A company that runs robotics workshops and stands at fairs needs a drink mixing robot arm for the counter. Visitors choose one of ten recipes at the machine, see their choice, press start and watch the arm mix from four tumblers into one glass. Staff assemble the machines, rearrange them for each event and repair them with hand tools.

The vessels and the controller board, on which the courses are taught, are already in use and stay. The glass must come out without anything else being moved. Whatever touches the drinks must be food-safe and easy to clean. Drips must not stop the machine.

One control must stop the arm and the flow at any moment, and nothing may move again until someone presses start. Unplugging the machine after a finished drink must not upset a vessel. No plug may fit the wrong way round.

| Target | Value |
|---|---|
| Yearly volume | 300 |
| Load at the arm's tip | 50 g |
| Tumblers | four, 150 mm high, 85 mm across the rim |
| Glass | 134 mm high, 87 mm across the rim |
| Space on the counter, over glass and plugs | at most 500 mm deep, 550 mm wide |
| Height while mixing | at most 450 mm, to work under a wall cupboard |
| Mass without vessels and adapters | at most 3 kg |
| 100 ml from two tumblers | within 40 s |
| Arm's supply | 7 V DC within 2 %, from an external adapter |
| Drink path | holds water at 0.5 bar |
| Controller | Uno format, 68.6 x 53.3 mm |

## Design

## What the arm should carry

| Option | Load at the tip | Verdict |
|---|---|---|
| Carry the glass under four taps | 300 g of glass before any drink | far over 50 g |
| Lift and pour the tumblers | 130 g empty, over 300 g filled | far over 50 g |
| Carry a suction tube; pump into a standing glass | tube, hose and their drink | chosen |

One tube and one pump serve all four tumblers. The price is carry-over: 1,342 mm of 4 mm bore holds 17 ml. The pump must therefore run on air for a few seconds after each ingredient.

## Getting out of the farthest tumbler

The tumblers stand in an arc, 150 to 211 mm from the base axis. The links are 96 mm from shoulder to elbow and 90 mm from elbow to wrist, 186 mm together.

A three-axis arm that keeps the tube upright would be simpler. To lift the tip 15 mm over the farthest rim, though, its wrist must stand 161 mm out and 138 mm above the shoulder, which is 212 mm away. With a wrist axis the tube leans 16 degrees and the wrist needs only 165 mm. So the arm has four axes.

While mixing, the highest point is the head plate's top, 386 mm above the counter.

## Torque, axis by axis

I estimate 165 g for the upper arm, 110 g for the forearm and 60 g for the head. No steady rating is known for these servos, so I take a third of stall.

| Axis | Working | Needs | Steady / stall |
|---|---|---|---|
| Base | 0.003 kg m² x 23 rad/s², for 120 degrees in 0.6 s | 0.07 N m | 0.35 / 1.08 |
| Shoulder, arm and tube stretched out level | 165 g at 55 mm, 110 g at 156, 60 g at 222, 50 g at 363 | 0.57 N m | 0.65 / 2.0 |
| Elbow, the same | 110 g at 60 mm, 60 g at 126, 50 g at 267 | 0.27 N m | 0.35 / 1.08 |
| Wrist, the same | 60 g at 36 mm, 50 g at 177 | 0.11 N m | 0.35 / 1.08 |

Three axes use the same standard servo. The shoulder gets a stronger one in the same case, so it fits the same mounting holes.

There are no brakes. After each drink the arm parks with the tube 3 mm above a tumbler's floor, leaving it only that far to sink.

## Keeping loads off the servos

**Base.** A 120 mm ring bearing rated at 300 N carries weight and tilt; 0.57 N m over its 93 mm ball circle is about 6 N. The horn has no centre screw and slides on its spline, 1.2 mm above its seat, so the servo gives only torque. The servo's legs stand over 3.6 mm holes and are tightened last, where the spline has centred them.

**Shoulder, elbow and wrist.** Each joint is a fork, held by the horn on one side and a 684 ball bearing on the other. The bearing can slide about 2 mm either way on its pivot, so bending errors in the fork don't squeeze the servo. The same play lets the horn's 1 mm boss slip into the fork at assembly.

## Plates that staff can rebuild

At 300 machines a year, some twenty flat shapes don't justify moulds. Laser cutting also lets a layout change from one batch to the next. It asks for flat parts of one thickness, joined by tabs, screws and standoffs.

| Pieces | Material | Process |
|---|---|---|
| Workbench; plates of base, arm, head, spout, display, joystick, controller and pump box | ABS, 3 mm | laser-cut |
| Three U brackets | aluminium 5052, 1.5 mm | laser-cut, bent, anodised |
| Idler plates, stop plate | aluminium 5052, 1.5 mm | laser-cut, anodised |
| Wrist foot, nut bars, ledge block, tie bar | aluminium 6061 | sawn, tapped, anodised |
| Idler hubs | acetal | turned |
| Tube stiffener | stainless 304 | sawn, tapped, blackened |
| Joystick knob | ABS | printed |
| Five board types | FR4 | etched and soldered |

The workbench, 418 x 426 mm, has M3 holes every 10 mm and slots for lead plugs. In ABS it weighs 0.5 kg; in steel of the same thickness it would weigh 3.7 kg, over the whole limit. It stands on sixteen feet, at most 130 mm apart.

## From tumbler to glass

A small roller pump would touch the drink only with its hose, but at a typical 100 ml/min it needs a minute for 100 ml. A self-priming diaphragm pump gives 400 ml/min and takes 15 s.

The spout's outlet is 165 mm above the counter. That is 22 mm over the glass, and higher than the tumblers' brims at 159 mm, so a standing pump can't siphon a tumbler into the glass. Posts seat the glass 3 mm clear of the spout deck and leave the user's side open.

The tube is silicone, tied to the stainless rod. One screw and a pull off the barb free both for washing.

## Supply, stop and leads

At 7 V plus 2 % the servos see 7.14 V; the standard one allows 7.2 V. Four running servos draw 2 A, but four stalled ones about 10 A, so socket and copper are laid out for 10 A. A 5 A slow fuse and 1.1 A at each 7 V port protect them. The 7 V enters through a keyed power DIN socket, which no barrel plug fits. The pump has its own 6 V adapter.

A rocker cuts the 7 V of the servos and of the pump relay's coil. The controller stays fed, and after a stop only the start button should move the arm. Priming is an entry in the recipe menu, which only start can run; a prime button at the relay would run the pump as soon as the rocker is closed.

Every port has a keyed shroud, the shield's three spare ones too, since a bare strip takes a plug either way round. Turned round, a three-pole plug needs 8.4 mm with its rib and finds 7.8 mm. The display module has only bare pins, so its lead is soldered to them and has a plug only at the shield; module and lead are replaced together.

The servo leads and the suction hose hang free along the arm with slack at every joint, then go down on the user's side of the base. The lamp boards stand nearest the wet tube, so they are to be varnished.

## Assembly and repair

1. Feet and posts go on the workbench.
2. The base is built aside, its servo's legs tightened last, and screwed down on its risers.
3. Upper arm and forearm are built aside round their servos, the head on its bracket. At each joint, servo and fork are slid together and pushed sideways until the horn's boss is in the fork.
4. The spout stand is built up; lamps, controls, display, controller and pump box go on as modules.
5. Hoses and leads come last, except those of the display, start button and stop and those inside the pump box, which are joined before their module is fixed or closed.

An arm servo is changed by taking its link out of the joint and opening it, the base servo by undoing eight screws under the base plate and lifting off the ring bearing with the arm on it; four more screws then free the servo. The pump box opens by three screws on a side.

## Check against the brief

| Target | Verdict |
|---|---|
| 300 a year | met: no piece needs a mould |
| 50 g at the tip | met for a short lift: the shoulder needs 0.57 N m and stalls at 2.0; the servos' steady torque is to be tested |
| Four tumblers, one glass | met; the glass slides out toward the user |
| 500 x 550 mm | met: 424 deep, 466 wide over the plugs; the cords bend beyond |
| 450 mm high while mixing | met: 386 mm; a wrong command could lift the tube higher, so the controller's program must bar such poses |
| 3 kg | met by estimate: about 2 kg |
| 100 ml in 40 s | to be tested; about 26 s from 15 s pumping, 5 s on air and 6 s moving |
| 7 V within 2 % | to be tested on the adapter |
| 0.5 bar | to be tested; the barbs stretch the hose's bore by a quarter |
| Controller | met: its own tray, 60 x 74 mm, takes the 53.3 x 68.6 mm board |
| Recipe choice | met for the controls: joystick and two-line display; the menu of ten is the controller's program and is to be tested |
| Food-safe, easy to clean | to be tested for the rod's black finish; tube and rod come off for washing, pump and long hoses are food grade and are flushed |
| Drips | to be tested; only the lamp boards are to be varnished |
| Stop | missed for the arm: its power is cut, but it goes slack and sinks, and may touch a vessel; the pump stops as its relay drops out; the restart of both rests on the controller's program and is to be tested |
| Unplugging after a drink | to be tested: the tube has 3 mm to sink, but the head may then lean on the tumbler's rim |
| No plug fits the wrong way round | met: every lead's port has a keyed shroud, 0.6 mm too short for a plug turned round; the 7 V plug is keyed, the 6 V plug is round and the display's lead is soldered to its module |
| Rearranging with hand tools | met for the screws; a moved tumbler also needs its arm positions taught anew, and how staff do that is to be worked out |

Nothing senses level, flow or glass. An empty tumbler or a missing glass goes unnoticed, and without a glass the drink runs over the workbench. This stays open: the buyer is to be asked whether staff will watch for both, or sensors must go on the shield's spare ports.

## A sinking arm

The model that follows doesn't have this change yet. It holds up the release, since it mends a miss of the brief.

- **Slack arm.** Springs at shoulder and elbow must balance it so far that the servos' own friction holds it where the rocker stops it. Their force is to be worked out and the hold tested, at the unsprung wrist too, in all working poses and parked; they add mass and load the joints.

design.py (build123d, millimetres) builds the pieces and their assembly, and ends with product, the parts list, where each made piece names the folder of its shop programs. Its other words: bodies: what moves as one, the first standing still; joins: how the copies of a body hold; joints: a tree, each at 0 in the pose drawn; cables: drawn only; order: each copy with the way it comes from, and how far; show: about six seconds of the product at work; yearly: how many are made in a year; spec: the ratings, loads, sizes and flows of such a product; drives: what moves each axis; tools: tool points with their payload. Part 1 of 3:

FILE: design.py
"""Drink mixing robot arm: a four-axis servo arm, a pump and their controls on a perforated workbench."""
import math
from collections import defaultdict

from build123d import *


# ---------------------------------------------------------------- stock and standard holes
SHEET = 3  # black ABS
METAL = 1.5  # aluminium sheet
BEND_R = 1.5
BEND_OUT = BEND_R + METAL
PCB = 1.6
M2_HOLE, M3_HOLE = 2.2, 3.2
CORNER = 2
TAB, TAB_PLAY, TAB_LEAD = 10, 0.3, 0.8
STANDOFF_AF, STANDOFF_THREAD, STUD = 4.5, 8, 6
UP = (Align.CENTER, Align.CENTER, Align.MIN)
DOWN = (Align.CENTER, Align.CENTER, Align.MAX)

# ---------------------------------------------------------------- workbench
BENCH_X, BENCH_Y = 418, 426
GRID, GRID_COUNT = 10, (41, 42)
SLOT_PITCH, SLOT_COUNT, SLOT_L, SLOT_W = 30, 14, 9, 3  # a lead's plug passes these
FOOT_D, FOOT_H = 12, 6
FOOT_ROWS = (-190, -65, 65, 190)
DECK = FOOT_H + SHEET
POST = 30
RISER_PART = 50
RISER = 2 * RISER_PART + POST

# ---------------------------------------------------------------- standard servo, 40 x 20, with a round horn
SERVO_L, SERVO_W, SERVO_AXIS = 40.3, 20, 10.1
SERVO_MID = SERVO_AXIS - SERVO_L / 2
SERVO_UP, SERVO_DOWN = 10, 26.6  # from the underside of the ears
EARS_L, EAR_T, EAR_PITCH = 53.6, 2.5, (48, 10)
HEAD_EAR, TAIL_EAR = ([(SERVO_MID + i * EAR_PITCH[0] / 2, j * EAR_PITCH[1] / 2) for j in (1, -1)] for i in (1, -1))  # holes at the output's end and at the other
EAR_HOLES = HEAD_EAR + TAIL_EAR
WINDOW = (SERVO_L + 0.8, SERVO_W + 0.6)
LEAD_NOTCH = (1.8, 4.6)
COLLAR_D, COLLAR_H = 13, 1.6
SPLINE_D, SPLINE_ROOT, SPLINE_TEETH, SPLINE_Z = 5.9, 5.4, 25, (7, 15.4)  # the standard servo's spline stands 3.8 above the collar
OUTPUT_GEAR = (12, 2)  # it lies under the cover and keeps the output in the case
LEAD_Z = 2.5 - SERVO_DOWN
HORN_D, HORN_T, HORN_FACE, HORN_HUB_Z = 22, 3, 15.8, 12
HORN_PCD, PILOT_D, PILOT_H = 16, 9, 1  # the horn's boss, and on the far side the bearing, centre a bracket's leg
CENTRE_HOLE = PILOT_D + 0.2

# ---------------------------------------------------------------- base
BASE_AT = (40, 25)
OCTAGON = 120
RISERS = [(i * a, j * b) for a, b in ((20, 50), (50, 20)) for i in (1, -1) for j in (1, -1)]
BASE_TOP = DECK + RISER + SHEET
BASE_SPACER, SERVO_LEG = 25, 18
SERVO_LEG_HOLE = 3.6  # the servo centres itself under the horn before its legs are screwed down
RING_D, RING_SPLIT, RING_BORE, RING_H = 120, 93, 70, 10
RING_GAP, RING_BALL = 0.6, 4
M3_SINK = 6.72  # ISO 10642
OUTER_PCD, INNER_PCD, RING_HOLES = 109, 79, 8
DISC_D, DISC_GAP = 91, 1
RING_Z = BASE_TOP + BASE_SPACER
DISC_TOP = RING_Z + RING_H + SHEET
SPLINE_FLOAT = BASE_SPACER + RING_H - SERVO_LEG - HORN_FACE  # the base's horn has no centre screw: it slides on its spline, 1.2 above its seat, and the ring alone carries the arm

# ---------------------------------------------------------------- arm
YAW, FOREARM_RISE = 164, 32
BRACKET_SPAN, BRACKET_W = 55, 21  # spans a standard servo with its horn and idler
SHORT_LEG, LONG_LEG = 26, 49
LEG_SLOT, LEG_SLOT_FIRST, LEG_SLOT_PITCH = (14.5, 4.4), 16.5, 7.7
SLOT_SLANT, SLOTS = 10, 4
SHORT_LEG_HOLES = [(-6.5, 13.5), (0, 8), (6.5, 13.5)]
WEB_HOLES = [(i * 7.5, j * y) for y in (11, 18.5) for i in (1, -1) for j in (1, -1)]
ELBOW_AT = (26, 92)  # forward and up from the shoulder
EAR_Y = BRACKET_SPAN / 2 - METAL - HORN_FACE
EAR_STANDOFF = 25
NEAR_Y = EAR_Y + EAR_T + SHEET  # outer face of the plate on the horn's side
FAR_Y = EAR_Y - EAR_STANDOFF  # inner face of the other
IDLER_Y = FAR_Y - SHEET - METAL  # outer face of the idler plate
UPPER_OUTLINE = [(-9, -18), (9, -18), (14, -13), (14, 51), (11, 57), (11, 72), (17, 78), (39, 78), (44, 83), (44, 101), (39, 106), (22, 106), (19, 109), (11, 109), (8, 106),
                 (-9, 106), (-16, 96), (-16, 26), (-14, 22), (-14, -13)]
CORNER_SCREWS = [(-13, 28), (15, 105.5)]
ARM_SLOT, ARM_SLOT_FIRST, ARM_SLOT_PITCH = (15.5, 6), (-0.5, 42), 10
TIE_AT, TIE_D, TIE_THREAD = (-11.8, 61), 5, 7
TIE_L = EAR_T + EAR_STANDOFF
FRAME = (56, 26)
IDLER_PLATE = (55, 18)
CLINCH_D, CLINCH_H, CLINCH_HOLE, CLINCH_SHANK = 6.3, 1.5, 4.2, 0.9
BEARING_BORE, BEARING_D, BEARING_W, BEARING_LAND = 4, PILOT_D, 4, 5.6  # 684
HUB_T = BEARING_W - PILOT_H
HUB_BORE = BEARING_D - 0.08  # press fit in acetal, 0.9 % of strain
PIVOT_Y = IDLER_Y - CLINCH_H
FORK_PLAY = PIVOT_Y + BRACKET_SPAN / 2 - METAL - HUB_T  # 2.2 between clinch nut and hub: the bearing slides on the pivot screw, and only the horn holds a fork sideways
PIVOT_D, PIVOT_L, PIVOT_THREAD, PIVOT_HEAD = BEARING_BORE - 0.03, 8, 3, (7, 1.5)
SPRING_WASHER = (4.4, 0.5)  # DIN 127 for M2
EDGE_BREAK = 0.3
NUT_BAR = (6, 16, 4)
WRIST_FOOT, FOOT_HOLE_Z, FOOT_THREAD = (20, EAR_STANDOFF, 10), 7, 6.5
FOREARM = LONG_LEG + FOOT_HOLE_Z - TAIL_EAR[0][0]

# ---------------------------------------------------------------- head
HEAD_PLATE, HEAD_GRID = (50, 80), (5, 8)
HEAD_SMALL_HOLES = [(x, y) for x in (-8, 8) for y in (13, 21)]
LEDGE_W, LEDGE_L = 30, 41
BLOCK, BLOCK_L, BLOCK_HOLE_Z, BLOCK_PITCH = 8, 28, 5, 8
DIP_OUT, STIFFENER_SIDE = 24, 6.5  # from the back of the head plate; beside the tube
STIFFENER_L = 90
DIP_TIP = 170  # below the wrist
HOSE_D, HOSE_BORE = 6.5, 4
BARB_D, BARB_ROOT, BARB_L, BARB_BORE, JOINER_COLLAR = 5, 4.2, 8, 2.8, 1.5
HOSE_HOLE, HOSE_GRIP = 7, 6  # the hose passes the one and is held by the other
HOSE_SLOT = (15.5, 7.2)  # the hose crosses head plate and bracket at 45 degrees, clear of the wrist servo's corners
TIE_DROPS, TIE_BAND, TIE_HEAD = (52, 88, 127), (2.5, 0.8), (4.5, 3.6, 4.5)
LEDGE_Z = -HEAD_PLATE[1] / 2 - SHEET
DIP_L = DIP_TIP + LEDGE_Z

# ---------------------------------------------------------------- vessels and spout
TUMBLER_H, TUMBLER_RIM, TUMBLER_BASE, TUMBLER_WALL = 150, 85, 63, 1.5
LINER = [(0, 9), (17, 9), (27, 24), (38.5, TUMBLER_H)]  # inside of the inner wall
TUMBLER_RINGS = (20, 34, 48, 62, 76, 90, 104, 118, 132)
TUMBLERS = {"Red drink": ((-56, -163), 88), "Green drink": ((-105, -55), 86), "Blue drink": ((-105, 65), 76), "Yellow drink": ((-52, 166), 80)}
TUMBLER_POSTS = [(-20, -185), (-20, -145), (-80, -195), (-90, -145), (-80, -85), (-80, -25), (-130, -85), (-130, -25),
                 (-80, 35), (-80, 95), (-130, 35), (-130, 95), (-20, 145), (-20, 185), (-80, 135), (-80, 195)]
GLASS_AT, GLASS_H, GLASS_RIM, GLASS_BASE = (171, -165), 134, 87, 64
GLASS_WALL, GLASS_FLOOR, GLASS_FACETS, FACET_TOP, GLASS_LEVEL = 3.5, 13, 10, 86, 58
GLASS_BAND, BAND_BULGE = 94, 1.5
GLASS_POSTS = [(160, -205), (150, -205), (140, -195), (130, -185), (140, -185), (140, -145)]  # the last two seat the glass under the spout
SPOUT_AT, SPOUT_SQUARE, SPOUT_STEP = (100, -165), 20, 10
SPOUT_W, SPOUT_REACH, SPOUT_NOSE, SPOUT_DROP = 29, 55, 6.5, 7
SPOUT_DECK_Z = DECK + RISER
SPOUT_ARM_Z = SPOUT_DECK_Z + SHEET + POST

# ---------------------------------------------------------------- display: 1602 module in a sloping housing
DESK_AT, DESK_LEG, DESK_LEGS = (140, 0), 25, (20, 70)
DESK_Z = DECK + DESK_LEG + SHEET
DESK_FLOOR, DESK_INSIDE = (41, 110), 98
DESK_SIDE = [(-21, 0), (20, 0), (20, 8), (-14, 42), (-21, 42)]
DESK_TAB, DESK_TAB_PITCH = 6, 26
FACE_Z, FACE_SLOPE, FACE_L, FACE_TAB_PITCH = 23, 45, 48, 27
T_SLOT_L, NUT_SEAT, NUT_POCKET = 8, 3, (5.7, 2.6)
LCD_BOARD, LCD_HOLES, LCD_BEZEL, LCD_VIEW = (80, 36), (75, 31), (71.3, 24.3, 7.6), (64.5, 16)
LCD_OFFSET, LCD_SPACER, LCD_HOLE = 6, 5, 2.5
BACKPACK, BACKPACK_AT, LCD_DEPTH = (41.5, 19), (-13, 7.8), 10.5
LCD_PORT = (-35.5, BACKPACK_AT[1], -7)
DESK_CABLE_SLOT, DESK_CABLE_Y = (11.5, 3), 5  # the lead's keyed plug passes this

# ---------------------------------------------------------------- plug-in modules
PIN, PIN_SIDE, PIN_HOLE, CONTACT = 2.54, 0.64, 1.0, 0.6
HEADER_H, PIN_UP, PIN_DOWN, PLUG_L = 2.54, 6, 3, 14
PLUG_KEY, KEY_OFFSET, BOX_PLUG_L = 0.8, 0.6, 8  # a rib at the plug's signal end
SHROUD_WALL, SHROUD_PLAY, SHROUD_DEPTH, SHROUDED_PIN = 0.7, 0.08, 4.5, 4  # the key enters before the pins do
ANGLED_Z, ANGLED_OUT = PIN / 2 + SHROUD_PLAY + SHROUD_WALL, 3.2
MODULE, MODULE_HOLES, MODULE_PORT, MODULE_LEG = (36, 26), (30, 20), -13.5, 10
JOYSTICK_AT, GATE_LEG, GATE, GATE_SLOT = (185, -45), 15, (38, 28), (24, 5)
GIMBAL, PIVOT_Z, STICK_D, STICK_TOP, STICK_SWING = (15, 14, 11), 6, 4, 43, 25
GIMBAL_PINS = [(-2.5, -9), (0, -9), (2.5, -9)]
GIMBAL_LUGS = [(x, y) for x in (-6, 6) for y in (-5, 5)]
KNOB, KNOB_H, KNOB_Z, KNOB_BORE, KNOB_VENT = 10, 17, 31, 4.3, 3
BUTTON_AT, BUTTON_LEG = (185, 55), 25
TACT, TACT_H, TACT_KEY, TACT_TRAVEL, TACT_HOLE = 12, 3.5, 6.8, 0.3, 1.2
TACT_PINS = [(x, y) for x in (-6.25, 6.25) for y in (-2.5, 2.5)]
LAMPS_AT = [(-105, -115), (-155, -15), (-155, 105), (-115, 175)]
LED_PINS, LED_HOLE = [(8 - PIN / 2, 0), (8 + PIN / 2, 0)], 0.9
RELAY_ORIGIN = (-7.5, -3.8)
RELAY_PINS = [(RELAY_ORIGIN[0] + x, RELAY_ORIGIN[1] + y) for x, y in ((0, 0), (10.16, 0), (17.78, 0), (0, 7.62))]  # Omron G5Q-1A
RELAY_HOLE, RELAY_PORT = 1.3, -11
RELAY_SOCKETS = {"supply": ((5, -10.3), -90), "pump": ((-5, -10.3), -90)}  # place and turn
STOP_AT, STOP_LEG = (135, -115), 30  # between glass and joystick, open to the user's side
ROCKER_CUT, ROCKER_TILT, ROCKER_TABS, ROCKER_DEPTH = (19.2, 13), 10, (0, 7), 20

# ---------------------------------------------------------------- controller: Arduino Uno R3 outline and headers
UNO = (68.6, 53.3)
UNO_AT = (115, 211.6)  # the corner beside its power socket
UNO_HOLES = [(13.97, 2.54), (66.04, 7.62), (66.04, 35.56)]
UNO_STRIPS = {"power": (27.94, 2.54, 8), "analog": (50.8, 2.54, 6), "low": (45.72, 50.8, 8), "high": (18.8, 50.8, 10)}
SOCKET_H, UNO_LEG = 8.5, 12
TRAY_AT, TRAY, TRAY_LEGS, TRAY_LEG = (140, 176), (60, 74), [(x, y) for x in (120, 160) for y in (155, 205)], 10
UNO_Z = DECK + TRAY_LEG + SHEET + UNO_LEG
SHIELD_Z = UNO_Z + PCB + SOCKET_H + HEADER_H
PORT_PITCH = 4.5
DIGITAL_PORTS = ("D12", "D10", "D9", "D8", "D7", "D6", "D5", "D4", "D3", "D2")
POWER_PORTS = ("D3", "D5", "D6", "D9", "D10")
POWER_ROW, MODULE_ROW, ANALOG_ROW = 23, 36.5, 12  # the switched 7 V has a row of its own
PORTS = {**{name: (24 + PORT_PITCH * k, POWER_ROW if name in POWER_PORTS else MODULE_ROW) for k, name in enumerate(DIGITAL_PORTS)},
         **{f"A{k}": (45 + PORT_PITCH * k, ANALOG_ROW) for k in range(4)}}
I2C_AT = (64.5, ANALOG_ROW - PIN / 2)
INLET, INLET_V, INLET_AXIS = (17.4, 15, 15), 12, 7.5  # four-pin power DIN
INLET_HOLE, INLET_TABS = 2, [(u, v) for u in (15.4, 11.2) for v in (-2.9, 2.9)]  # two contacts of 7.5 A to a pole
DIN_NOSE, DIN_KEY, DIN_PLUG_D, DIN_PLUG_L = 9.5, (1.4, 2.4), 14.7, 41
TERMINAL_AT, TERMINAL_PITCH, TERMINAL, TERMINAL_HOLE = (5, 38), 5.08, (7.6, 10.16, 10), 1.3
BARREL_D, BARREL_L, DC_PLUG_D, DC_PLUG_L = 5.5, 9, 11, 40

# ---------------------------------------------------------------- pump box
BOX_AT, BOX_LEG, BOX_LEGS = (190, 165), 10, (20, 60)
BOX_INSIDE, BOX_SIDE, BOX_RIM = 30, (82, 81), 3
BOX_Z = DECK + BOX_LEG - BOX_RIM + BOX_SIDE[1] / 2  # its middle; the heights below count from there
BOX_L, BOX_H = BOX_SIDE[0] - 2 * BOX_RIM, BOX_SIDE[1] - 2 * BOX_RIM
BOX_TIES = [(-25, 30), (25, 30), (0, -29)]
WALL_TAB_PITCH = 52
WALL_BOLT_X = -9  # an end wall is screwed to the floor here
PUMP_Z, PUMP_D, PUMP_PROUD = -8.5, 27, 3
PUMP_HEAD, MOTOR_D, MOTOR_L = 22, 24.4, 31
PUMP_EARS, PUMP_EAR_T, PUMP_PORTS = 32, 1.5, 8
RELAY_Y, RELAY_LEG = 16, 10
JACK_AT, JACK_HOLE = (5, 5), 8.2
RELAY_Z = BOX_H / 2 - SHEET - RELAY_LEG
PLUG_SLOT = (10.5, 4)
WIRE_D, POWER_WIRE_D, CORD_D = 1.3, 1.8, 3.5
PAIR_PITCH = POWER_WIRE_D + 0.4
COUPLERS = {"elbow": ((110, 7, 163), (1, 0, 0), (0, 0, -1)), "wrist": ((104, 83, 73), (1, -1, 0), (-3, -3, -4))}  # place, flat side, way


def around(d, count, start=0):
    return [(d / 2 * math.cos(a := math.radians(start + 360 / count * k)), d / 2 * math.sin(a)) for k in range(count)]


def corners(size, at=(0, 0)):
    return [(at[0] + i * size[0] / 2, at[1] + j * size[1] / 2) for i, j in ((-1, -1), (1, -1), (1, 1), (-1, 1))]


def row(count, pitch=PIN):
    return [pitch * (k - (count - 1) / 2) for k in range(count)]


def strip_pins(name):
    u, v, count = UNO_STRIPS[name]
    return [(u + PIN * k, v) for k in range(count)]


def socket_pins(use):
    (x, y), turn = RELAY_SOCKETS[use]
    return [(x - k * math.sin(math.radians(turn)), y + k * math.cos(math.radians(turn))) for k in row(2)]


def port_pins(x=MODULE_PORT):
    return [(x, y) for y in row(3)]


HORN_HOLES, SKEW_HOLES = around(HORN_PCD, 4), around(HORN_PCD, 4, 45)
LEDGE_HOLES = [(SHEET + BLOCK / 2, y) for y in row(2, BLOCK_PITCH)]
DESK_SIDE_Y = (DESK_INSIDE + SHEET) / 2
WALL_Y = (BOX_L - SHEET) / 2


# ================================================================ laser-cut plates
def make_workbench():
    outline = RectangleRounded(BENCH_X, BENCH_Y, 1).wire()
    holes = [place * Wire.make_circle(M3_HOLE / 2) for place in GridLocations(GRID, GRID, *GRID_COUNT)]
    slots = [place * Wire.make_rect(SLOT_W, SLOT_L) for place in GridLocations(SLOT_PITCH, SLOT_PITCH, SLOT_COUNT, SLOT_COUNT)]
    with BuildPart() as bench:
        extrude(Face(outline, holes + slots), amount=SHEET, clean=False)
    return bench.part


def make_base_plate():
    with BuildPart() as plate:
        with BuildSketch():
            RegularPolygon(OCTAGON / 2, 8, major_radius=False, rotation=22.5)
            with Locations((-SERVO_MID, 0)):
                Rectangle(*WINDOW, mode=Mode.SUBTRACT)  # standard servo
                with Locations((-WINDOW[0] / 2, 0)):
                    Rectangle(*LEAD_NOTCH, align=(Align.MAX, Align.CENTER), mode=Mode.SUBTRACT)  # its lead passes here on the way in
        extrude(amount=SHEET)
        with Locations(*RISERS, *around(OUTER_PCD, RING_HOLES)):
            Hole(M3_HOLE / 2)
        with Locations(*[(-x, y) for x, y in EAR_HOLES]):
            Hole(SERVO_LEG_HOLE / 2)
    return plate.part


def make_ring_plate():
    with BuildPart() as plate:
        with BuildSketch():
            RegularPolygon(OCTAGON / 2, 8, major_radius=False, rotation=22.5)
            Circle(DISC_D / 2 + DISC_GAP, mode=Mode.SUBTRACT)
        extrude(amount=SHEET)
        with PolarLocations(OUTER_PCD / 2, RING_HOLES):
            Hole(M3_HOLE / 2)
    return plate.part


def make_turntable_disc():
    with BuildPart() as disc:
        Cylinder(DISC_D / 2, SHEET, align=UP)
        Hole(CENTRE_HOLE / 2)
        with PolarLocations(INNER_PCD / 2, RING_HOLES):
            Hole(M3_HOLE / 2)
        with Locations(*SKEW_HOLES):
            Hole(M2_HOLE / 2)
    return disc.part


def servo_seat():
    """Window and ear holes of a standard servo, about its output."""
    with BuildSketch() as seat:
        with Locations((SERVO_MID, 0)):
            Rectangle(*WINDOW)
        with Locations(*EAR_HOLES):
            Circle(M3_HOLE / 2)
    return seat.sketch


def make_upper_arm_plate():
    seat = servo_seat()
    with BuildPart() as plate:
        with BuildSketch() as outline:
            Polygon(*UPPER_OUTLINE, align=None)
            fillet(outline.vertices(), CORNER)
            add(seat, rotation=-90, mode=Mode.SUBTRACT)
            with Locations(ELBOW_AT):
                add(seat, mode=Mode.SUBTRACT)
            with Locations(*[(ARM_SLOT_FIRST[0], ARM_SLOT_FIRST[1] + ARM_SLOT_PITCH * k) for k in range(SLOTS)]):
                SlotOverall(*ARM_SLOT, rotation=SLOT_SLANT, mode=Mode.SUBTRACT)
            with Locations(TIE_AT):
                Circle(M3_HOLE / 2, mode=Mode.SUBTRACT)
            with Locations(*CORNER_SCREWS):
                Circle(M2_HOLE / 2, mode=Mode.SUBTRACT)
        extrude(amount=SHEET)
    return plate.part


def make_wrist_frame():
    seat = servo_seat()
    with BuildPart() as frame:
        with BuildSketch():
            with Locations((SERVO_MID, 0)):
                RectangleRounded(*FRAME, 3 * CORNER)
            add(seat, mode=Mode.SUBTRACT)
        extrude(amount=SHEET)
    return frame.part


def make_idler_plate():
    with BuildPart() as plate:
        with BuildSketch():
            with Locations((SERVO_MID, 0)):
                RectangleRounded(*IDLER_PLATE, CORNER)
        extrude(amount=METAL)
        with Locations(*EAR_HOLES):
            Hole(M3_HOLE / 2)
        Hole(CLINCH_HOLE / 2)  # M3 clinch nut
    return plate.part


def make_head_plate():
    across, down = (row(n, GRID) for n in HEAD_GRID)
    rim = [(x, y) for x in across for y in down if x in (across[0], across[-1]) or y in (down[0], down[-1])]
    with BuildPart() as plate:
        with BuildSketch():
            RectangleRounded(*HEAD_PLATE, CORNER)
            SlotOverall(*HOSE_SLOT, rotation=90, mode=Mode.SUBTRACT)
        extrude(amount=SHEET)
        with Locations(*rim):
            Hole(M3_HOLE / 2)
        with Locations(*SKEW_HOLES, *HEAD_SMALL_HOLES):
            Hole(M2_HOLE / 2)
    return plate.part


def make_ledge():
    with BuildPart() as ledge:
        with BuildSketch():
            RectangleRounded(LEDGE_L, LEDGE_W, CORNER, align=(Align.MIN, Align.CENTER))
        extrude(amount=SHEET)
        with Locations(*LEDGE_HOLES, (DIP_OUT, STIFFENER_SIDE)):
            Hole(M3_HOLE / 2)
        with Locations((DIP_OUT, 0)):
            Hole(BARB_D / 2 + 0.1)
    return ledge.part


def make_spout_deck():
    square = (SPOUT_SQUARE, SPOUT_SQUARE)
    with BuildPart() as deck:
        with BuildSketch():
            with Locations((SPOUT_STEP / 2, 0)):
                RectangleRounded(SPOUT_W + SPOUT_STEP, SPOUT_W, CORNER)
        extrude(amount=SHEET)
        with Locations(*corners(square), *corners(square, (SPOUT_STEP, 0))):
            Hole(M3_HOLE / 2)
        Hole(HOSE_HOLE / 2)
    return deck.part


def make_spout_arm():
    with BuildPart() as arm:
        with BuildSketch() as outline:
            with Locations((SPOUT_STEP - 1, 0)):
                Rectangle(SPOUT_W + 2, SPOUT_W)
            root = SPOUT_STEP + SPOUT_W / 2
            Polygon((root, -SPOUT_W / 2 + 4), (SPOUT_REACH, -SPOUT_NOSE), (SPOUT_REACH, SPOUT_NOSE), (root, SPOUT_W / 2 - 4), align=None)
            fillet(outline.vertices().filter_by(lambda v: abs(v.Y) > SPOUT_W / 2 - 1), CORNER)
            with Locations((SPOUT_REACH, 0)):
                Circle(SPOUT_NOSE)
        extrude(amount=SHEET)
        with Locations(*corners((SPOUT_SQUARE, SPOUT_SQUARE), (SPOUT_STEP, 0))):
            Hole(M3_HOLE / 2)
        Hole(HOSE_HOLE / 2)
        with Locations((SPOUT_REACH, 0)):
            Hole(HOSE_GRIP / 2)
    return arm.part


def make_display_floor():
    with BuildPart() as floor:
        with BuildSketch():
            RectangleRounded(*DESK_FLOOR, CORNER)
            with Locations(*corners((DESK_TAB_PITCH, 2 * DESK_SIDE_Y))):
                Rectangle(DESK_TAB + TAB_PLAY, SHEET + TAB_PLAY, mode=Mode.SUBTRACT)
        extrude(amount=SHEET)
        with Locations(*corners(DESK_LEGS), (0, DESK_SIDE_Y), (0, -DESK_SIDE_Y)):
            Hole(M3_HOLE / 2)
    return floor.part


def t_slot():
    """Room for a screw and its nut, up from a plate's edge."""
    with BuildSketch() as slot:
        Rectangle(M3_HOLE, T_SLOT_L, align=(Align.CENTER, Align.MIN))
        with Locations((0, NUT_SEAT)):
            Rectangle(*NUT_POCKET, align=(Align.CENTER, Align.MIN))  # ISO 4032 M3
    return slot.sketch


def make_display_side():
    slot = t_slot()
    with BuildPart() as side:
        with BuildSketch() as outline:
            Polygon(*DESK_SIDE, align=None)
            fillet(outline.vertices().filter_by(lambda v: v.Y > 0), CORNER)
            with GridLocations(DESK_TAB_PITCH, 0, 2, 1):
                Rectangle(DESK_TAB, SHEET, align=(Align.CENTER, Align.MAX))
            add(slot, mode=Mode.SUBTRACT)
            with Locations(Location((0, FACE_Z), -FACE_SLOPE)):
                with Locations(*[(x, -SHEET / 2) for x in row(2, FACE_TAB_PITCH)]):
                    Rectangle(TAB + TAB_PLAY, SHEET + TAB_PLAY, mode=Mode.SUBTRACT)
                with Locations((-DESK_CABLE_Y, LCD_PORT[2] - SHEET - LCD_SPACER)):
                    Rectangle(*DESK_CABLE_SLOT, mode=Mode.SUBTRACT)
        extrude(amount=SHEET)
    return side.part


def make_display_face():
    with BuildPart() as face:
        with BuildSketch():
            Rectangle(DESK_INSIDE, FACE_L)
            with GridLocations(0, FACE_TAB_PITCH, 1, 2):
                Rectangle(DESK_INSIDE + 2 * SHEET, TAB)
            with Locations((LCD_OFFSET, 0)):
                Rectangle(LCD_BEZEL[0] + 0.6, LCD_BEZEL[1] + 0.6, mode=Mode.SUBTRACT)  # 1602 module
        extrude(amount=SHEET)
        with Locations(*corners(LCD_HOLES, (LCD_OFFSET, 0))):
            Hole(M2_HOLE / 2)
    return face.part


def make_joystick_gate():
    with BuildPart() as gate:
        with BuildSketch():
            RectangleRounded(*GATE, CORNER)
            SlotOverall(*GATE_SLOT, mode=Mode.SUBTRACT)
        extrude(amount=SHEET)
        with Locations(*corners(MODULE_HOLES)):
            Hole(M3_HOLE / 2)
    return gate.part


def make_stop_plate():
    """Aluminium, thin enough for the rocker's wedges."""
    with BuildPart() as plate:
        with BuildSketch():
            RectangleRounded(*GATE, CORNER)
            Rectangle(*ROCKER_CUT, mode=Mode.SUBTRACT)  # snap-in rocker 21 x 15
        extrude(amount=METAL)
        with Locations(*corners(MODULE_HOLES)):
            Hole(M3_HOLE / 2)
    return plate.part


def make_controller_tray():
    posts = [(UNO_AT[0] + v, UNO_AT[1] - u) for u, v in UNO_HOLES]
    with BuildPart() as tray:
        with BuildSketch():
            RectangleRounded(*TRAY, CORNER)
        extrude(amount=SHEET)
        with Locations(*[(x - TRAY_AT[0], y - TRAY_AT[1]) for x, y in TRAY_LEGS + posts]):
            Hole(M3_HOLE / 2)
    return tray.part


def make_box_side():
    with BuildPart() as side:
        with BuildSketch():
            RectangleRounded(*BOX_SIDE, CORNER)
            with GridLocations(0, BOX_H - SHEET, 1, 2):
                Rectangle(TAB + TAB_PLAY, SHEET + TAB_PLAY, mode=Mode.SUBTRACT)
            with GridLocations(2 * WALL_Y, WALL_TAB_PITCH, 2, 2):
                Rectangle(SHEET + TAB_PLAY, TAB + TAB_PLAY, mode=Mode.SUBTRACT)
        extrude(amount=SHEET)
        with Locations(*BOX_TIES):
            Hole(M3_HOLE / 2)
    return side.part


def side_tabs():
    """A tab into each side of the pump box, its corners cut to lead in."""
    with BuildSketch() as tabs:
        Rectangle(BOX_INSIDE + 2 * SHEET, TAB)
        chamfer(tabs.vertices(), TAB_LEAD)
    return tabs.sketch


def box_lid():
    """Top or floor of the pump box: a tab to each side, a notch for each end wall."""
    tabs = side_tabs()
    with BuildSketch() as lid:
        Rectangle(BOX_INSIDE, BOX_L)
        add(tabs)
        with GridLocations(0, 2 * WALL_Y, 1, 2):
            Rectangle(TAB + TAB_PLAY, SHEET, mode=Mode.SUBTRACT)
    return lid.sketch


def box_wall():
    """End wall of the pump box: two tabs to each side, one up and one down, and a nut that holds it upright on the floor."""
    tabs, slot = side_tabs(), t_slot()
    with BuildSketch() as wall:
        Rectangle(TAB, BOX_H)
        chamfer(wall.vertices(), TAB_LEAD)
        Rectangle(BOX_INSIDE, BOX_H - 2 * SHEET)
        with GridLocations(0, WALL_TAB_PITCH, 1, 2):
            add(tabs)
        with Locations((WALL_BOLT_X, SHEET - BOX_H / 2)):
            add(slot, mode=Mode.SUBTRACT)
    return wall.sketch


def make_box_top():
    with BuildPart() as top:
        extrude(box_lid(), amount=SHEET)
        with Locations(*corners(MODULE_HOLES[::-1], (0, RELAY_Y))):
            Hole(M3_HOLE / 2)
    return top.part


def make_box_floor():
    with BuildPart() as floor:
        extrude(box_lid(), amount=SHEET)
        with Locations(*corners(BOX_LEGS)):
            Hole(M3_HOLE / 2)
        with BuildSketch():
            with Locations(*[(WALL_BOLT_X, y) for y in row(2, BOX_L)]):
                SlotCenterToCenter(SHEET, M3_HOLE, rotation=90)  # for the end walls' screws
        extrude(amount=SHEET, mode=Mode.SUBTRACT)
    return floor.part


def make_box_front():
    with BuildPart() as front:
        extrude(box_wall(), amount=SHEET)
        with Locations((0, PUMP_Z)):
            Hole(PUMP_D / 2 + 0.1)
            with GridLocations(0, PUMP_EARS, 1, 2):
                Hole(M2_HOLE / 2)
    return front.part


def make_box_back():
    with BuildPart() as back:
        extrude(box_wall(), amount=SHEET)
        with Locations(JACK_AT):
            Hole(JACK_HOLE / 2)
        with BuildSketch():
            with Locations((0, RELAY_Z + ANGLED_Z)):
                Rectangle(*PLUG_SLOT)
        extrude(amount=SHEET, mode=Mode.SUBTRACT)
    return back.part


# ================================================================ bent brackets: the web's outer face lies on z = 0
def pivot_leg(height, slots=0, holes=()):
    """Side view of a bracket's leg, with the horn's hole pattern about the pivot."""
    with BuildSketch() as leg:
        Rectangle(BRACKET_W, height, align=(Align.CENTER, Align.MIN))
        with Locations((0, height)):
            Circle(BRACKET_W / 2)
            Circle(CENTRE_HOLE / 2, mode=Mode.SUBTRACT)
        with Locations(*[(x, height + y) for x, y in HORN_HOLES + SKEW_HOLES], *holes):
            Circle(M2_HOLE / 2, mode=Mode.SUBTRACT)
        for k in range(slots):
            with Locations((0, height - LEG_SLOT_FIRST - LEG_SLOT_PITCH * k)):
                SlotOverall(*LEG_SLOT, rotation=-SLOT_SLANT, mode=Mode.SUBTRACT)
    return leg.sketch


def short_web():
    """What is cut from the short bracket's web: the hose's slot, and the screws beside it."""
    with BuildSketch() as cuts:
        SlotOverall(*HOSE_SLOT)
        with Locations(*SKEW_HOLES, *WEB_HOLES):
            Circle(M2_HOLE / 2)
    return cuts.sketch


def forearm_web():
    with BuildSketch() as cuts:
        Circle(CENTRE_HOLE / 2)
        with Locations(*HORN_HOLES, *WEB_HOLES):
            Circle(M2_HOLE / 2)
    return cuts.sketch


def u_bracket(leg, web):
    outer, inner, top = BRACKET_SPAN / 2, BRACKET_SPAN / 2 - METAL, leg.bounding_box().max.Y + 1
    with BuildPart() as bracket:
        with BuildSketch(Plane.YZ) as section:
            Polygon((-outer, 0), (outer, 0), (outer, top), (inner, top), (inner, METAL), (-inner, METAL), (-inner, top), (-outer, top), align=None)
            fillet(section.vertices().group_by(Axis.Y)[1], BEND_R)
            fillet(section.vertices().group_by(Axis.Y)[0], BEND_OUT)
        extrude(amount=BRACKET_W / 2, both=True)
        with BuildSketch(Plane.XZ):
            add(leg)
        extrude(amount=BRACKET_SPAN, both=True, mode=Mode.INTERSECT)
        extrude(web, amount=METAL, mode=Mode.SUBTRACT)
    return bracket.part


def make_short_bracket():
    return u_bracket(pivot_leg(SHORT_LEG, holes=SHORT_LEG_HOLES), short_web())


def make_forearm_bracket():
    return u_bracket(pivot_leg(LONG_LEG, SLOTS), forearm_web())


# ================================================================ sawn, turned and printed pieces
def make_wrist_foot():
    """Stands on the forearm's web and spaces the wrist servo's tail from the far frame."""
    with BuildPart() as foot:
        with Locations((0, FAR_Y, 0)):
            Box(*WRIST_FOOT, align=(Align.CENTER, Align.MIN, Align.MIN))
        with Locations(*[Location((x, y, FOOT_HOLE_Z), (turn, 0, 0)) for y, turn in ((FAR_Y, -90), (EAR_Y, 90)) for x in row(2, EAR_PITCH[1])]):
            Cylinder(1.5, FOOT_THREAD, align=UP, mode=Mode.SUBTRACT)  # M3
            Cylinder(1.25, FOOT_THREAD + 1.5, align=UP, mode=Mode.SUBTRACT)
        with Locations(*HORN_HOLES):
            Cylinder(1, FOOT_THREAD - 1, align=UP, mode=Mode.SUBTRACT)  # M2
            Cylinder(0.8, FOOT_THREAD, align=UP, mode=Mode.SUBTRACT)
    return foot.part


def make_nut_bar():
    """Takes both screws of a servo's ear where no spanner reaches; it can't turn."""
    with BuildPart() as bar:
        Box(*NUT_BAR, align=UP)
        with GridLocations(0, EAR_PITCH[1], 1, 2):
            Hole(1.5)  # M3
    return bar.part


def make_ledge_block():
    with BuildPart() as block:
        Box(BLOCK, BLOCK_L, BLOCK, align=(Align.MIN, Align.CENTER, Align.MIN))
        with Locations(*[Location((0, y, BLOCK_HOLE_Z), (0, 90, 0)) for y in row(2, 2 * GRID)], *[(BLOCK / 2, y, 0) for y in row(2, BLOCK_PITCH)]):
            Hole(1.5)  # M3
    return block.part


def make_stiffener():
    with BuildPart() as rod:  # stainless and of one length, since it stands in the drinks
        with BuildSketch():
            RegularPolygon(STANDOFF_AF / 2, 6, major_radius=False)
        extrude(amount=STIFFENER_L)
        Cylinder(1.5, TIE_THREAD, align=UP, mode=Mode.SUBTRACT)  # M3
        Cylinder(1.25, TIE_THREAD + 2, align=UP, mode=Mode.SUBTRACT)
    return rod.part


def make_idler_hub():
    with BuildPart() as hub:
        Cylinder(HORN_D / 2, HUB_T, align=UP)
        Hole(HUB_BORE / 2)  # 684 bearing
        chamfer(hub.edges().filter_by(GeomType.CIRCLE).group_by(Axis.Z)[-1], EDGE_BREAK)
        with Locations(*HORN_HOLES):
            Hole(1)  # M2
    return hub.part


def make_tie_bar():
    with BuildPart() as bar:
        Cylinder(TIE_D / 2, TIE_L, align=UP)
        chamfer(bar.edges().filter_by(GeomType.CIRCLE), EDGE_BREAK)
        Hole(1.25)
        with Locations((0, 0, 0), (0, 0, TIE_L - TIE_THREAD)):
            Cylinder(1.5, TIE_THREAD, align=UP, mode=Mode.SUBTRACT)  # M3
    return bar.part


def make_joystick_knob():
    with BuildPart() as knob:
        Box(KNOB, KNOB, KNOB_H, align=UP)
        chamfer(knob.edges(), 0.5)
        Hole(KNOB_VENT / 2)
        Cylinder(KNOB_BORE / 2, STICK_TOP - KNOB_Z, align=UP, mode=Mode.SUBTRACT)  # glued on the stick, down to this shoulder
    return knob.part


# ================================================================ circuit boards, bare
def module_board(*holes, port=MODULE_PORT):
    """A plug-in module: holes on 30 x 20 for the workbench's grid, a three-pin port, and (diameter, places) for its leaded parts."""
    with BuildPart() as board:
        with BuildSketch():
            RectangleRounded(*MODULE, CORNER)
        extrude(amount=PCB)
        for d, places in ((M3_HOLE, corners(MODULE_HOLES)), (PIN_HOLE, port_pins(port)), *holes):
            with Locations(*places):
                Hole(d / 2)
    return board.part


def make_joystick_board():
    return module_board((PIN_HOLE, GIMBAL_PINS), (TACT_HOLE, GIMBAL_LUGS))


def make_button_board():
    return module_board((TACT_HOLE, TACT_PINS))


def make_lamp_board():
    return module_board((LED_HOLE, LED_PINS))


def make_relay_board():
    return module_board((RELAY_HOLE, RELAY_PINS), (PIN_HOLE, [p for use in RELAY_SOCKETS for p in socket_pins(use)]), port=RELAY_PORT)


def make_shield():
    pins = [p for name in UNO_STRIPS for p in strip_pins(name)]
    pins += [(u, v + dv) for u, v in PORTS.values() for dv in row(3)] + [(I2C_AT[0], I2C_AT[1] + dv) for dv in row(4)]
    with BuildPart() as shield:
        with BuildSketch():
            RectangleRounded(*UNO, CORNER, align=(Align.MIN, Align.MIN))
        extrude(amount=PCB)
        with Locations(*pins):
            Hole(PIN_HOLE / 2)
        with Locations(*[(u, INLET_V + v) for u, v in INLET_TABS]):
            Hole(INLET_HOLE / 2)
        with Locations(*[(TERMINAL_AT[0], TERMINAL_AT[1] + dv) for dv in row(2, TERMINAL_PITCH)]):
            Hole(TERMINAL_HOLE / 2)
    return shield.part


# ================================================================ bought: fasteners
def cap_screw(d, length):
    head, key = {2: (3.8, 1.5), 3: (5.5, 2.5)}[d]
    with BuildPart() as screw:
        Cylinder(head / 2, d, align=UP)
        chamfer(screw.edges().group_by(Axis.Z)[-1], d / 10)
        Cylinder(d / 2, length, align=DOWN)
        with BuildSketch(Plane.XY.offset(d)):
            RegularPolygon(key / 2, 6, major_radius=False)
        extrude(amount=-0.55 * d, mode=Mode.SUBTRACT)
    return screw.part


def make_hub_screw():
    """A cap screw whose captive spring washer bears on z = 0."""
    plain, (outside, thickness) = cap_screw(2, 5), SPRING_WASHER
    with BuildPart() as screw:
        Cylinder(outside / 2, thickness, align=UP)
        with Locations((0, 0, thickness)):
            add(plain)
    return screw.part


def make_pivot_screw():
    """A shoulder screw; the shoulder's end bears on z = 0."""
    with BuildPart() as screw:
        Cylinder(PIVOT_D / 2, PIVOT_L, align=UP)
        chamfer(screw.edges().group_by(Axis.Z)[0], 0.1)
        Cylinder(1.5, PIVOT_THREAD, align=DOWN)
        with Locations((0, 0, PIVOT_L)):
            Cylinder(PIVOT_HEAD[0] / 2, PIVOT_HEAD[1], align=UP)
        chamfer(screw.edges().group_by(Axis.Z)[-1], EDGE_BREAK)
        with BuildSketch(Plane.XY.offset(PIVOT_L + PIVOT_HEAD[1])):
            RegularPolygon(1, 6, major_radius=False)
        extrude(amount=-2, mode=Mode.SUBTRACT)
    return screw.part


def button_screw(length):
    with BuildPart() as screw:
        with BuildSketch(Plane.XZ):
            with BuildLine():
                Polyline((1.15, 1.65), (0, 1.65), (0, -length), (1.5, -length), (1.5, 0), (2.85, 0), (2.85, 0.25))
                RadiusArc((2.85, 0.25), (1.15, 1.65), -3)
            make_face()
        revolve(axis=Axis.Z)
        with BuildSketch(Plane.XY.offset(1.65)):
            RegularPolygon(1, 6, major_radius=False)
        extrude(amount=-1.1, mode=Mode.SUBTRACT)
    return screw.part


def countersunk_screw(length):
    with BuildPart() as screw:
        Cone(1.5, M3_SINK / 2, M3_SINK / 2 - 1.5, align=DOWN)
        Cylinder(1.5, length, align=DOWN)
        with BuildSketch():
            RegularPolygon(1, 6, major_radius=False)
        extrude(amount=-1.1, mode=Mode.SUBTRACT)
    return screw.part


def hex_nut(d, flats, height):
    with BuildPart() as nut:
        with BuildSketch():
            RegularPolygon(flats / 2, 6, major_radius=False)
            Circle(d / 2, mode=Mode.SUBTRACT)
        extrude(amount=height)
    return nut.part


def lock_nut(d, flats, body, collar, height):
    plain = hex_nut(d, flats, body)
    with BuildPart() as nut:
        add(plain)
        Cylinder(collar / 2, height, align=UP)
        fillet(nut.edges().group_by(Axis.Z)[-1], 0.3)
        Hole(d / 2)
    return nut.part


def make_square_nut():
    with BuildPart() as nut:  # DIN 562 M2: the pump's body keeps it from turning
        Box(4, 4, 1.2, align=UP)
        Hole(1)
    return nut.part


def make_clinch_nut():
    with BuildPart() as nut:
        Cylinder(CLINCH_D / 2, CLINCH_H, align=UP)
        Cylinder(CLINCH_HOLE / 2, CLINCH_SHANK, align=DOWN)
        Hole(1.5)
    return nut.part


def thread_depth(length):
    return min(STANDOFF_THREAD, length / 2)


def standoff(length, stud=False):
    with BuildPart() as post:
        with BuildSketch():
            RegularPolygon(STANDOFF_AF / 2, 6, major_radius=False, rotation=30)
        extrude(amount=length)
        with Locations((0, 0, length)):
            Hole(1.5, STUD + 1 if stud else thread_depth(length))
        if stud:
            Cylinder(1.5, STUD, align=DOWN)
        else:
            Cylinder(1.5, thread_depth(length), align=UP, mode=Mode.SUBTRACT)
    return post.part


def sleeve(outside, bore, length):
    with BuildPart() as ring:
        Cylinder(outside / 2, length, align=UP)
        Hole(bore / 2)
    return ring.part


def make_rubber_foot():
    with BuildPart() as foot:
        Cone(5, FOOT_D / 2, FOOT_H, align=DOWN)
    return foot.part


def make_cable_tie():
    """Drawn tight round the dip tube, at the origin, and the stiffener beside it."""
    with BuildPart() as tie:
        with BuildSketch() as bundle:
            with BuildLine():
                r, flat, tip = HOSE_D / 2, STANDOFF_AF / 2, STANDOFF_AF / math.sqrt(3)
                Polyline((r, 0), (flat, STIFFENER_SIDE + tip / 2), (0, STIFFENER_SIDE + tip), (-flat, STIFFENER_SIDE + tip / 2), (-r, 0))
                ThreePointArc((-r, 0), (0, -r), (r, 0))
            inside = make_face()
            offset(amount=TIE_BAND[1])
            add(inside, mode=Mode.SUBTRACT)
        extrude(amount=TIE_BAND[0] / 2, both=True)
        with Locations((0, -HOSE_D / 2 - 2, 0)):
            Box(*TIE_HEAD)
    return tie.part


# ================================================================ bought: drives and bearings
def make_servo_case():
    """Motor, four spur stages, potentiometer and driver are inside. The underside of the ears lies on z = 0."""
    with BuildPart() as case:
        with BuildSketch(Plane.XY.offset(-SERVO_DOWN)):
            with Locations((SERVO_MID, 0)):
                RectangleRounded(SERVO_L, SERVO_W, 1.2)
        extrude(amount=SERVO_DOWN + SERVO_UP)
        chamfer(case.edges().group_by(Axis.Z)[-1], 0.6)
        for z in (4.5 - SERVO_DOWN, -3):  # seams of the three mouldings
            with BuildSketch(Plane.XY.offset(z)):
                with Locations((SERVO_MID, 0)):
                    Rectangle(SERVO_L + 1, SERVO_W + 1)
                    RectangleRounded(SERVO_L - 0.6, SERVO_W - 0.6, 1, mode=Mode.SUBTRACT)
            extrude(amount=0.3, mode=Mode.SUBTRACT)
        with BuildSketch():
            with Locations((SERVO_MID, 0)):
                RectangleRounded(EARS_L, SERVO_W - 1, 1.5)
            with Locations(*EAR_HOLES):
                Circle(M3_HOLE / 2, mode=Mode.SUBTRACT)  # with their eyelets in
        extrude(amount=EAR_T)
        with Locations((0, 0, SERVO_UP)):
            Cylinder(COLLAR_D / 2, COLLAR_H, align=UP)
        with Locations((SERVO_MID - 7.5, 0, SERVO_UP)):
            Box(14, 15, 0.4, mode=Mode.SUBTRACT)  # label panel
        with Locations(*[(SERVO_AXIS - SERVO_L + 3, y, SERVO_UP) for y in row(2, SERVO_W - 6)]):  # two screws in the cover
            Hole(2, 0.8)
            Cylinder(1.6, 0.8, align=DOWN)
            Hole(0.7, 0.6)
        with Locations((0, 0, SPLINE_Z[0])):
            Cylinder(SPLINE_D / 2 + 0.05, SERVO_UP, align=UP, mode=Mode.SUBTRACT)
            Cylinder(OUTPUT_GEAR[0] / 2 + 0.2, OUTPUT_GEAR[1] + 0.05, align=UP, mode=Mode.SUBTRACT)
        with Locations(*[(x, y, -SERVO_DOWN) for x, y in corners((SERVO_L - 5.5, SERVO_W - 5.5), (SERVO_MID, 0))]):
            Cylinder(1.8, 0.6, align=UP, mode=Mode.SUBTRACT)  # the four case screws
        with Locations((SERVO_AXIS, 0, LEAD_Z)):
            Box(2, 4.6, 1.9, mode=Mode.SUBTRACT)  # the lead's grommet
    return case.part


def spline():
    tips, roots = around(SPLINE_D, SPLINE_TEETH), around(SPLINE_ROOT, SPLINE_TEETH, 180 / SPLINE_TEETH)
    with BuildSketch() as teeth:
        Polygon(*[p for pair in zip(tips, roots) for p in pair], align=None)
    return teeth.sketch


def make_servo_output():
    teeth = spline()
    with BuildPart() as output:
        with Locations((0, 0, SPLINE_Z[0])):
            Cylinder(SPLINE_D / 2, SERVO_UP + COLLAR_H - SPLINE_Z[0], align=UP)
            Cylinder(OUTPUT_GEAR[0] / 2, OUTPUT_GEAR[1], align=UP)
        with BuildSketch(Plane.XY.offset(SPLINE_Z[1])):
            add(teeth)
        extrude(amount=SERVO_UP + COLLAR_H - SPLINE_Z[1])
        with Locations((0, 0, SPLINE_Z[1])):
            Hole(1.5, 6)
    return output.part


def make_servo_horn():
    teeth = spline()
    with BuildPart() as horn:
        with Locations((0, 0, HORN_FACE)):
            Cylinder(HORN_D / 2, HORN_T, align=DOWN)
            chamfer(horn.edges().filter_by(GeomType.CIRCLE), EDGE_BREAK)
        with Locations((0, 0, HORN_HUB_Z)):
            Cylinder(PILOT_D / 2, HORN_FACE + PILOT_H - HORN_HUB_Z, align=UP)
        chamfer(horn.edges().group_by(Axis.Z)[-1], EDGE_BREAK)
        with BuildSketch(Plane.XY.offset(SPLINE_Z[1])):
            add(teeth)
        extrude(amount=HORN_HUB_Z - SPLINE_Z[1], mode=Mode.SUBTRACT)
        Hole(M3_HOLE / 2)
        with Locations(*HORN_HOLES):
            Hole(1)  # M2
    return horn.part


def make_ring_bearing_outer():
    with BuildPart() as ring:
        Cylinder(RING_D / 2, RING_H, align=UP)
        Hole(RING_SPLIT / 2 + RING_GAP / 2)
        chamfer(ring.edges().filter_by(GeomType.CIRCLE), 0.5)
        with Locations((0, 0, RING_H / 2)):
            Torus(RING_SPLIT / 2, RING_BALL / 2 + 0.04, mode=Mode.SUBTRACT)
        with Locations(*around(OUTER_PCD, RING_HOLES // 2)):
            Hole(M3_HOLE / 2)
        with Locations(*[(x, y, RING_H) for x, y in around(OUTER_PCD, RING_HOLES // 2, 45)]):
            CounterSinkHole(M3_HOLE / 2, M3_SINK / 2, counter_sink_angle=90)
    return ring.part


def make_ring_bearing_inner():
    with BuildPart() as ring:
        Cylinder(RING_SPLIT / 2 - RING_GAP / 2, RING_H, align=UP)
        Hole(RING_BORE / 2)
        chamfer(ring.edges().filter_by(GeomType.CIRCLE), 0.5)
        with Locations((0, 0, RING_H / 2)):
            Torus(RING_SPLIT / 2, RING_BALL / 2)  # the row of balls
        with PolarLocations(INNER_PCD / 2, RING_HOLES):
            Hole(1.5)  # M3
    return ring.part


def make_idler_bearing_outer():
    with BuildPart() as ring:
        Cylinder(BEARING_D / 2, BEARING_W, align=UP)
        Hole(BEARING_LAND / 2 + 0.05)
        with Locations((0, 0, 0), (0, 0, BEARING_W)):
            Cylinder(BEARING_D / 2 - 0.7, 0.6, mode=Mode.SUBTRACT)  # the shields lie below the faces
    return ring.part


def hose_barb():
    """A barbed spigot on z = 0, undrilled; it stretches the hose's bore by a quarter."""
    with BuildPart() as barb:
        Cylinder(BARB_ROOT / 2, BARB_L / 2, align=UP)
        with Locations((0, 0, BARB_L / 2)):
            Cone(BARB_D / 2, HOSE_BORE / 2 - 0.2, BARB_L / 2, align=UP)
    return barb.part

def make_pump_head():
    """Its ears bear on z = 0 and the ports point to +z."""
    barb = hose_barb()
    with BuildPart() as head:
        with Locations((0, 0, PUMP_PROUD)):
            Cylinder(PUMP_D / 2, PUMP_HEAD, align=DOWN)
        fillet(head.edges().group_by(Axis.Z)[-1], 1)
        with BuildSketch():
            SlotCenterToCenter(PUMP_EARS, 5, rotation=90)
        extrude(amount=PUMP_EAR_T)
        with GridLocations(0, PUMP_EARS, 1, 2):
            Hole(M2_HOLE / 2)
        with Locations(*[(x, y, PUMP_PROUD) for x, y in around(PUMP_D - 6, 3)]):
            Hole(1.3, 1)  # its three screws
        with Locations(*[(0, y, PUMP_PROUD) for y in row(2, PUMP_PORTS)]):
            add(barb)
        with Locations(*[(0, y, PUMP_PROUD + BARB_L) for y in row(2, PUMP_PORTS)]):
            Hole(BARB_BORE / 2, BARB_L + 6)
        with Locations((0, 0, PUMP_PROUD - 5)):
            Cylinder(PUMP_PORTS, 4, align=DOWN, mode=Mode.SUBTRACT)  # three diaphragms and their valves lie in this passage
    return head.part


def make_pump_motor():
    with BuildPart() as motor:
        with Locations((0, 0, PUMP_PROUD - PUMP_HEAD)):
            Cylinder(MOTOR_D / 2, MOTOR_L, align=DOWN)
        with Locations((0, 0, PUMP_PROUD - PUMP_HEAD - MOTOR_L)):
            Cylinder(3.2, 1.5, align=DOWN)
            with GridLocations(16, 0, 2, 1):
                Box(0.5, 2, 3, align=DOWN)
    return motor.part


# ================================================================ bought: hoses and vessels
def make_hose_joiner():
    barb = hose_barb()
    with BuildPart() as joiner:  # its collar lies on the ledge
        Cylinder(HOSE_D / 2, JOINER_COLLAR, align=UP)
        Cylinder(BARB_D / 2, SHEET, align=DOWN)
        with Locations((0, 0, JOINER_COLLAR), Location((0, 0, -SHEET), (180, 0, 0))):
            add(barb)
        Hole(BARB_BORE / 2)
    return joiner.part


OUTLET = Vector(BOX_AT[0], BOX_AT[1] - BOX_L / 2 - PUMP_PROUD, BOX_Z + PUMP_Z - PUMP_PORTS / 2)
HOSE_LIES, HOSE_BEND = DECK + HOSE_D / 2 + 0.1, 4 * HOSE_D
DELIVERY_WAY = [(OUTLET.X, 102, OUTLET.Z), (160, 72, HOSE_LIES + 3), (140, 52, HOSE_LIES), (140, 12, HOSE_LIES), (106, -22, HOSE_LIES), (102, -115, HOSE_LIES + 3),
                (100, -158, 70), (92, -168, 104), (*SPOUT_AT, SPOUT_DECK_Z - 5)]


def make_delivery_hose():
    x, y = SPOUT_AT
    with BuildLine() as line:
        FilletPolyline(OUTLET, *DELIVERY_WAY, (x, y, SPOUT_ARM_Z), radius=HOSE_BEND)
        ThreePointArc((x, y, SPOUT_ARM_Z), (x + SPOUT_REACH / 2, y, SPOUT_ARM_Z + SPOUT_REACH / 2), (x + SPOUT_REACH, y, SPOUT_ARM_Z))
        Line((x + SPOUT_REACH, y, SPOUT_ARM_Z), (x + SPOUT_REACH, y, SPOUT_ARM_Z - SPOUT_DROP))
    with BuildPart() as hose:
        with BuildSketch(Plane(OUTLET, z_dir=(0, -1, 0))):
            Circle(HOSE_D / 2)
            Circle(HOSE_BORE / 2, mode=Mode.SUBTRACT)
        sweep(path=line.wire())
    return hose.part


def liner_room(level):
    """Section of what a tumbler holds, up to a level."""
    with BuildSketch() as room:
        Polygon(*LINER, (0, TUMBLER_H), align=None)
        fillet([v for v in room.vertices() if v.X > 0 and v.Y < TUMBLER_H / 2], 14)
        Rectangle(2 * TUMBLER_RIM, level, align=(Align.CENTER, Align.MIN), mode=Mode.INTERSECT)
    return room.sketch


def make_tumbler():
    room = liner_room(TUMBLER_H)
    base, rim, wall, lip = TUMBLER_BASE / 2, TUMBLER_RIM / 2, TUMBLER_WALL, TUMBLER_H - 6
    outside = lambda z: base + (rim - 0.5 - base) * z / lip
    with BuildPart() as tumbler:
        with BuildSketch(Plane.XZ) as section:
            Polygon((0, 0), (base, 0), (rim - 0.5, lip), (rim, lip), (rim, TUMBLER_H), (0, TUMBLER_H), align=None)
            fillet(section.vertices().sort_by_distance((base, 0, 0))[0], 4)
            fillet(section.vertices().sort_by_distance((rim, TUMBLER_H, 0))[0], 2)
            add(room, mode=Mode.SUBTRACT)
            Polygon((0, wall), (base - 3, wall), (outside(5) - wall, 5), (outside(lip) - wall, lip), (LINER[-1][0] + 1, lip), (LINER[2][0] + wall, LINER[2][1] - 2),
                    (LINER[1][0] + 2, LINER[1][1] - wall), (0, LINER[0][1] - wall), align=None, mode=Mode.SUBTRACT)  # air between the two walls
            with Locations(*[(outside(z), z) for z in TUMBLER_RINGS]):
                Rectangle(0.8, 0.8)
        revolve(axis=Axis.Z)
    return tumbler.part


def drink(level):
    room = liner_room(level)
    with BuildPart() as liquid:
        with BuildSketch(Plane.XZ):
            add(room)
        revolve(axis=Axis.Z)
    return liquid.part


def glass_radius(z):
    return (GLASS_BASE + (GLASS_RIM - GLASS_BASE) * z / GLASS_H) / 2


def make_glass():
    with BuildPart() as glass:
        with BuildSketch(Plane.XZ) as section:  # the smooth band swells out over the facets
            band = glass_radius(GLASS_BAND) + BAND_BULGE
            Polygon((0, 0), (glass_radius(0), 0), (glass_radius(FACET_TOP - 2), FACET_TOP - 2), (band, GLASS_BAND), (GLASS_RIM / 2, GLASS_H), (0, GLASS_H), align=None)
            fillet(section.vertices().group_by(Axis.Y)[2], 20)
            fillet(section.vertices().sort_by(Axis.X)[-1], 1.5)
        revolve(axis=Axis.Z)
        with BuildSketch(Plane.XZ):  # one facet, running out in an arch
            depth = 1.5
            Polygon((glass_radius(0) - depth, 0), (GLASS_RIM, 0), (GLASS_RIM, GLASS_BAND - 2), (band + 0.1, GLASS_BAND - 2),
                    (glass_radius(FACET_TOP) - depth - 0.4, FACET_TOP), align=None)
        facet = extrude(amount=15, both=True, mode=Mode.PRIVATE)
        with PolarLocations(0, GLASS_FACETS, -45 + 180 / GLASS_FACETS):
            add(facet, mode=Mode.SUBTRACT)
        with Locations((0, 0, GLASS_FLOOR)):
            Cone(glass_radius(GLASS_FLOOR) - GLASS_WALL, glass_radius(GLASS_H) - GLASS_WALL, GLASS_H - GLASS_FLOOR, align=UP, mode=Mode.SUBTRACT)
    return glass.part


def make_mixed_drink():
    with BuildPart() as liquid:
        with Locations((0, 0, GLASS_FLOOR)):
            Cone(glass_radius(GLASS_FLOOR) - GLASS_WALL, glass_radius(GLASS_LEVEL) - GLASS_WALL, GLASS_LEVEL - GLASS_FLOOR, align=UP)
    return liquid.part


# ================================================================ bought: electrics
def header_pins(count, up=PIN_UP):
    """Square pins at 2.54 along y, through a board whose top is z = 0."""
    with BuildPart() as pins:
        with Locations(*[(0, y, -PIN_DOWN) for y in row(count)]):
            Box(PIN_SIDE, PIN_SIDE, PIN_DOWN + HEADER_H + up, align=UP)
    return pins.part


def header_bar(count):
    with BuildPart() as bar:
        Box(PIN, PIN * count, HEADER_H, align=UP)
        with GridLocations(PIN, PIN, 2, count - 1):
            Box(PIN / 4, PIN / 4, HEADER_H, rotation=(0, 0, 45), align=UP, mode=Mode.SUBTRACT)  # where the strip snaps
        with GridLocations(0, PIN, 1, count):
            Box(CONTACT, CONTACT, HEADER_H, align=UP, mode=Mode.SUBTRACT)
    return bar.part


def make_angled_pins():
    with BuildPart() as pins:
        with Locations(*[(PIN_SIDE / 2, y, ANGLED_Z + PIN_SIDE / 2) for y in row(3)]):
            Box(PIN_SIDE, PIN_SIDE, ANGLED_Z + PIN_DOWN, align=(Align.MAX, Align.CENTER, Align.MAX))
            Box(ANGLED_OUT + SHROUDED_PIN, PIN_SIDE, PIN_SIDE, align=(Align.MAX, Align.CENTER, Align.MAX))
    return pins.part


def plug_section(count, play=0):
    """A plug's outline with its key."""
    with BuildSketch() as section:
        Rectangle(PIN + 2 * play, PIN * count + 2 * play)
        with Locations((KEY_OFFSET, PIN * count / 2 + play)):
            Rectangle(PLUG_KEY + 2 * play, PLUG_KEY, align=(Align.CENTER, Align.MIN))
    return section.sketch


def shrouded_bar(count):
    """A header's body, whose shroud takes the plug one way round only."""
    room, wall = plug_section(count, SHROUD_PLAY), SHROUD_PLAY + SHROUD_WALL
    with BuildPart() as bar:
        with Locations((0, PLUG_KEY / 2, 0)):
            Box(PIN + 2 * wall, PIN * count + PLUG_KEY + 2 * wall, HEADER_H + SHROUD_DEPTH, align=UP)
        with BuildSketch(Plane.XY.offset(HEADER_H)):
            add(room)
        extrude(amount=SHROUD_DEPTH, mode=Mode.SUBTRACT)
        with GridLocations(0, PIN, 1, count):
            Box(CONTACT, CONTACT, HEADER_H, align=UP, mode=Mode.SUBTRACT)
    return bar.part


def make_angled_bar():
    upright = shrouded_bar(3)
    with BuildPart() as bar:
        with Locations(Location((HEADER_H - ANGLED_OUT, 0, ANGLED_Z), (0, -90, 0))):
            add(upright)
    return bar.part


def plug(count, length=PLUG_L):
    section = plug_section(count)
    with BuildPart() as housing:
        extrude(section, amount=length)
        with GridLocations(0, PIN, 1, count):
            Box(CONTACT, CONTACT, PIN_UP + 1, align=UP, mode=Mode.SUBTRACT)
    return housing.part
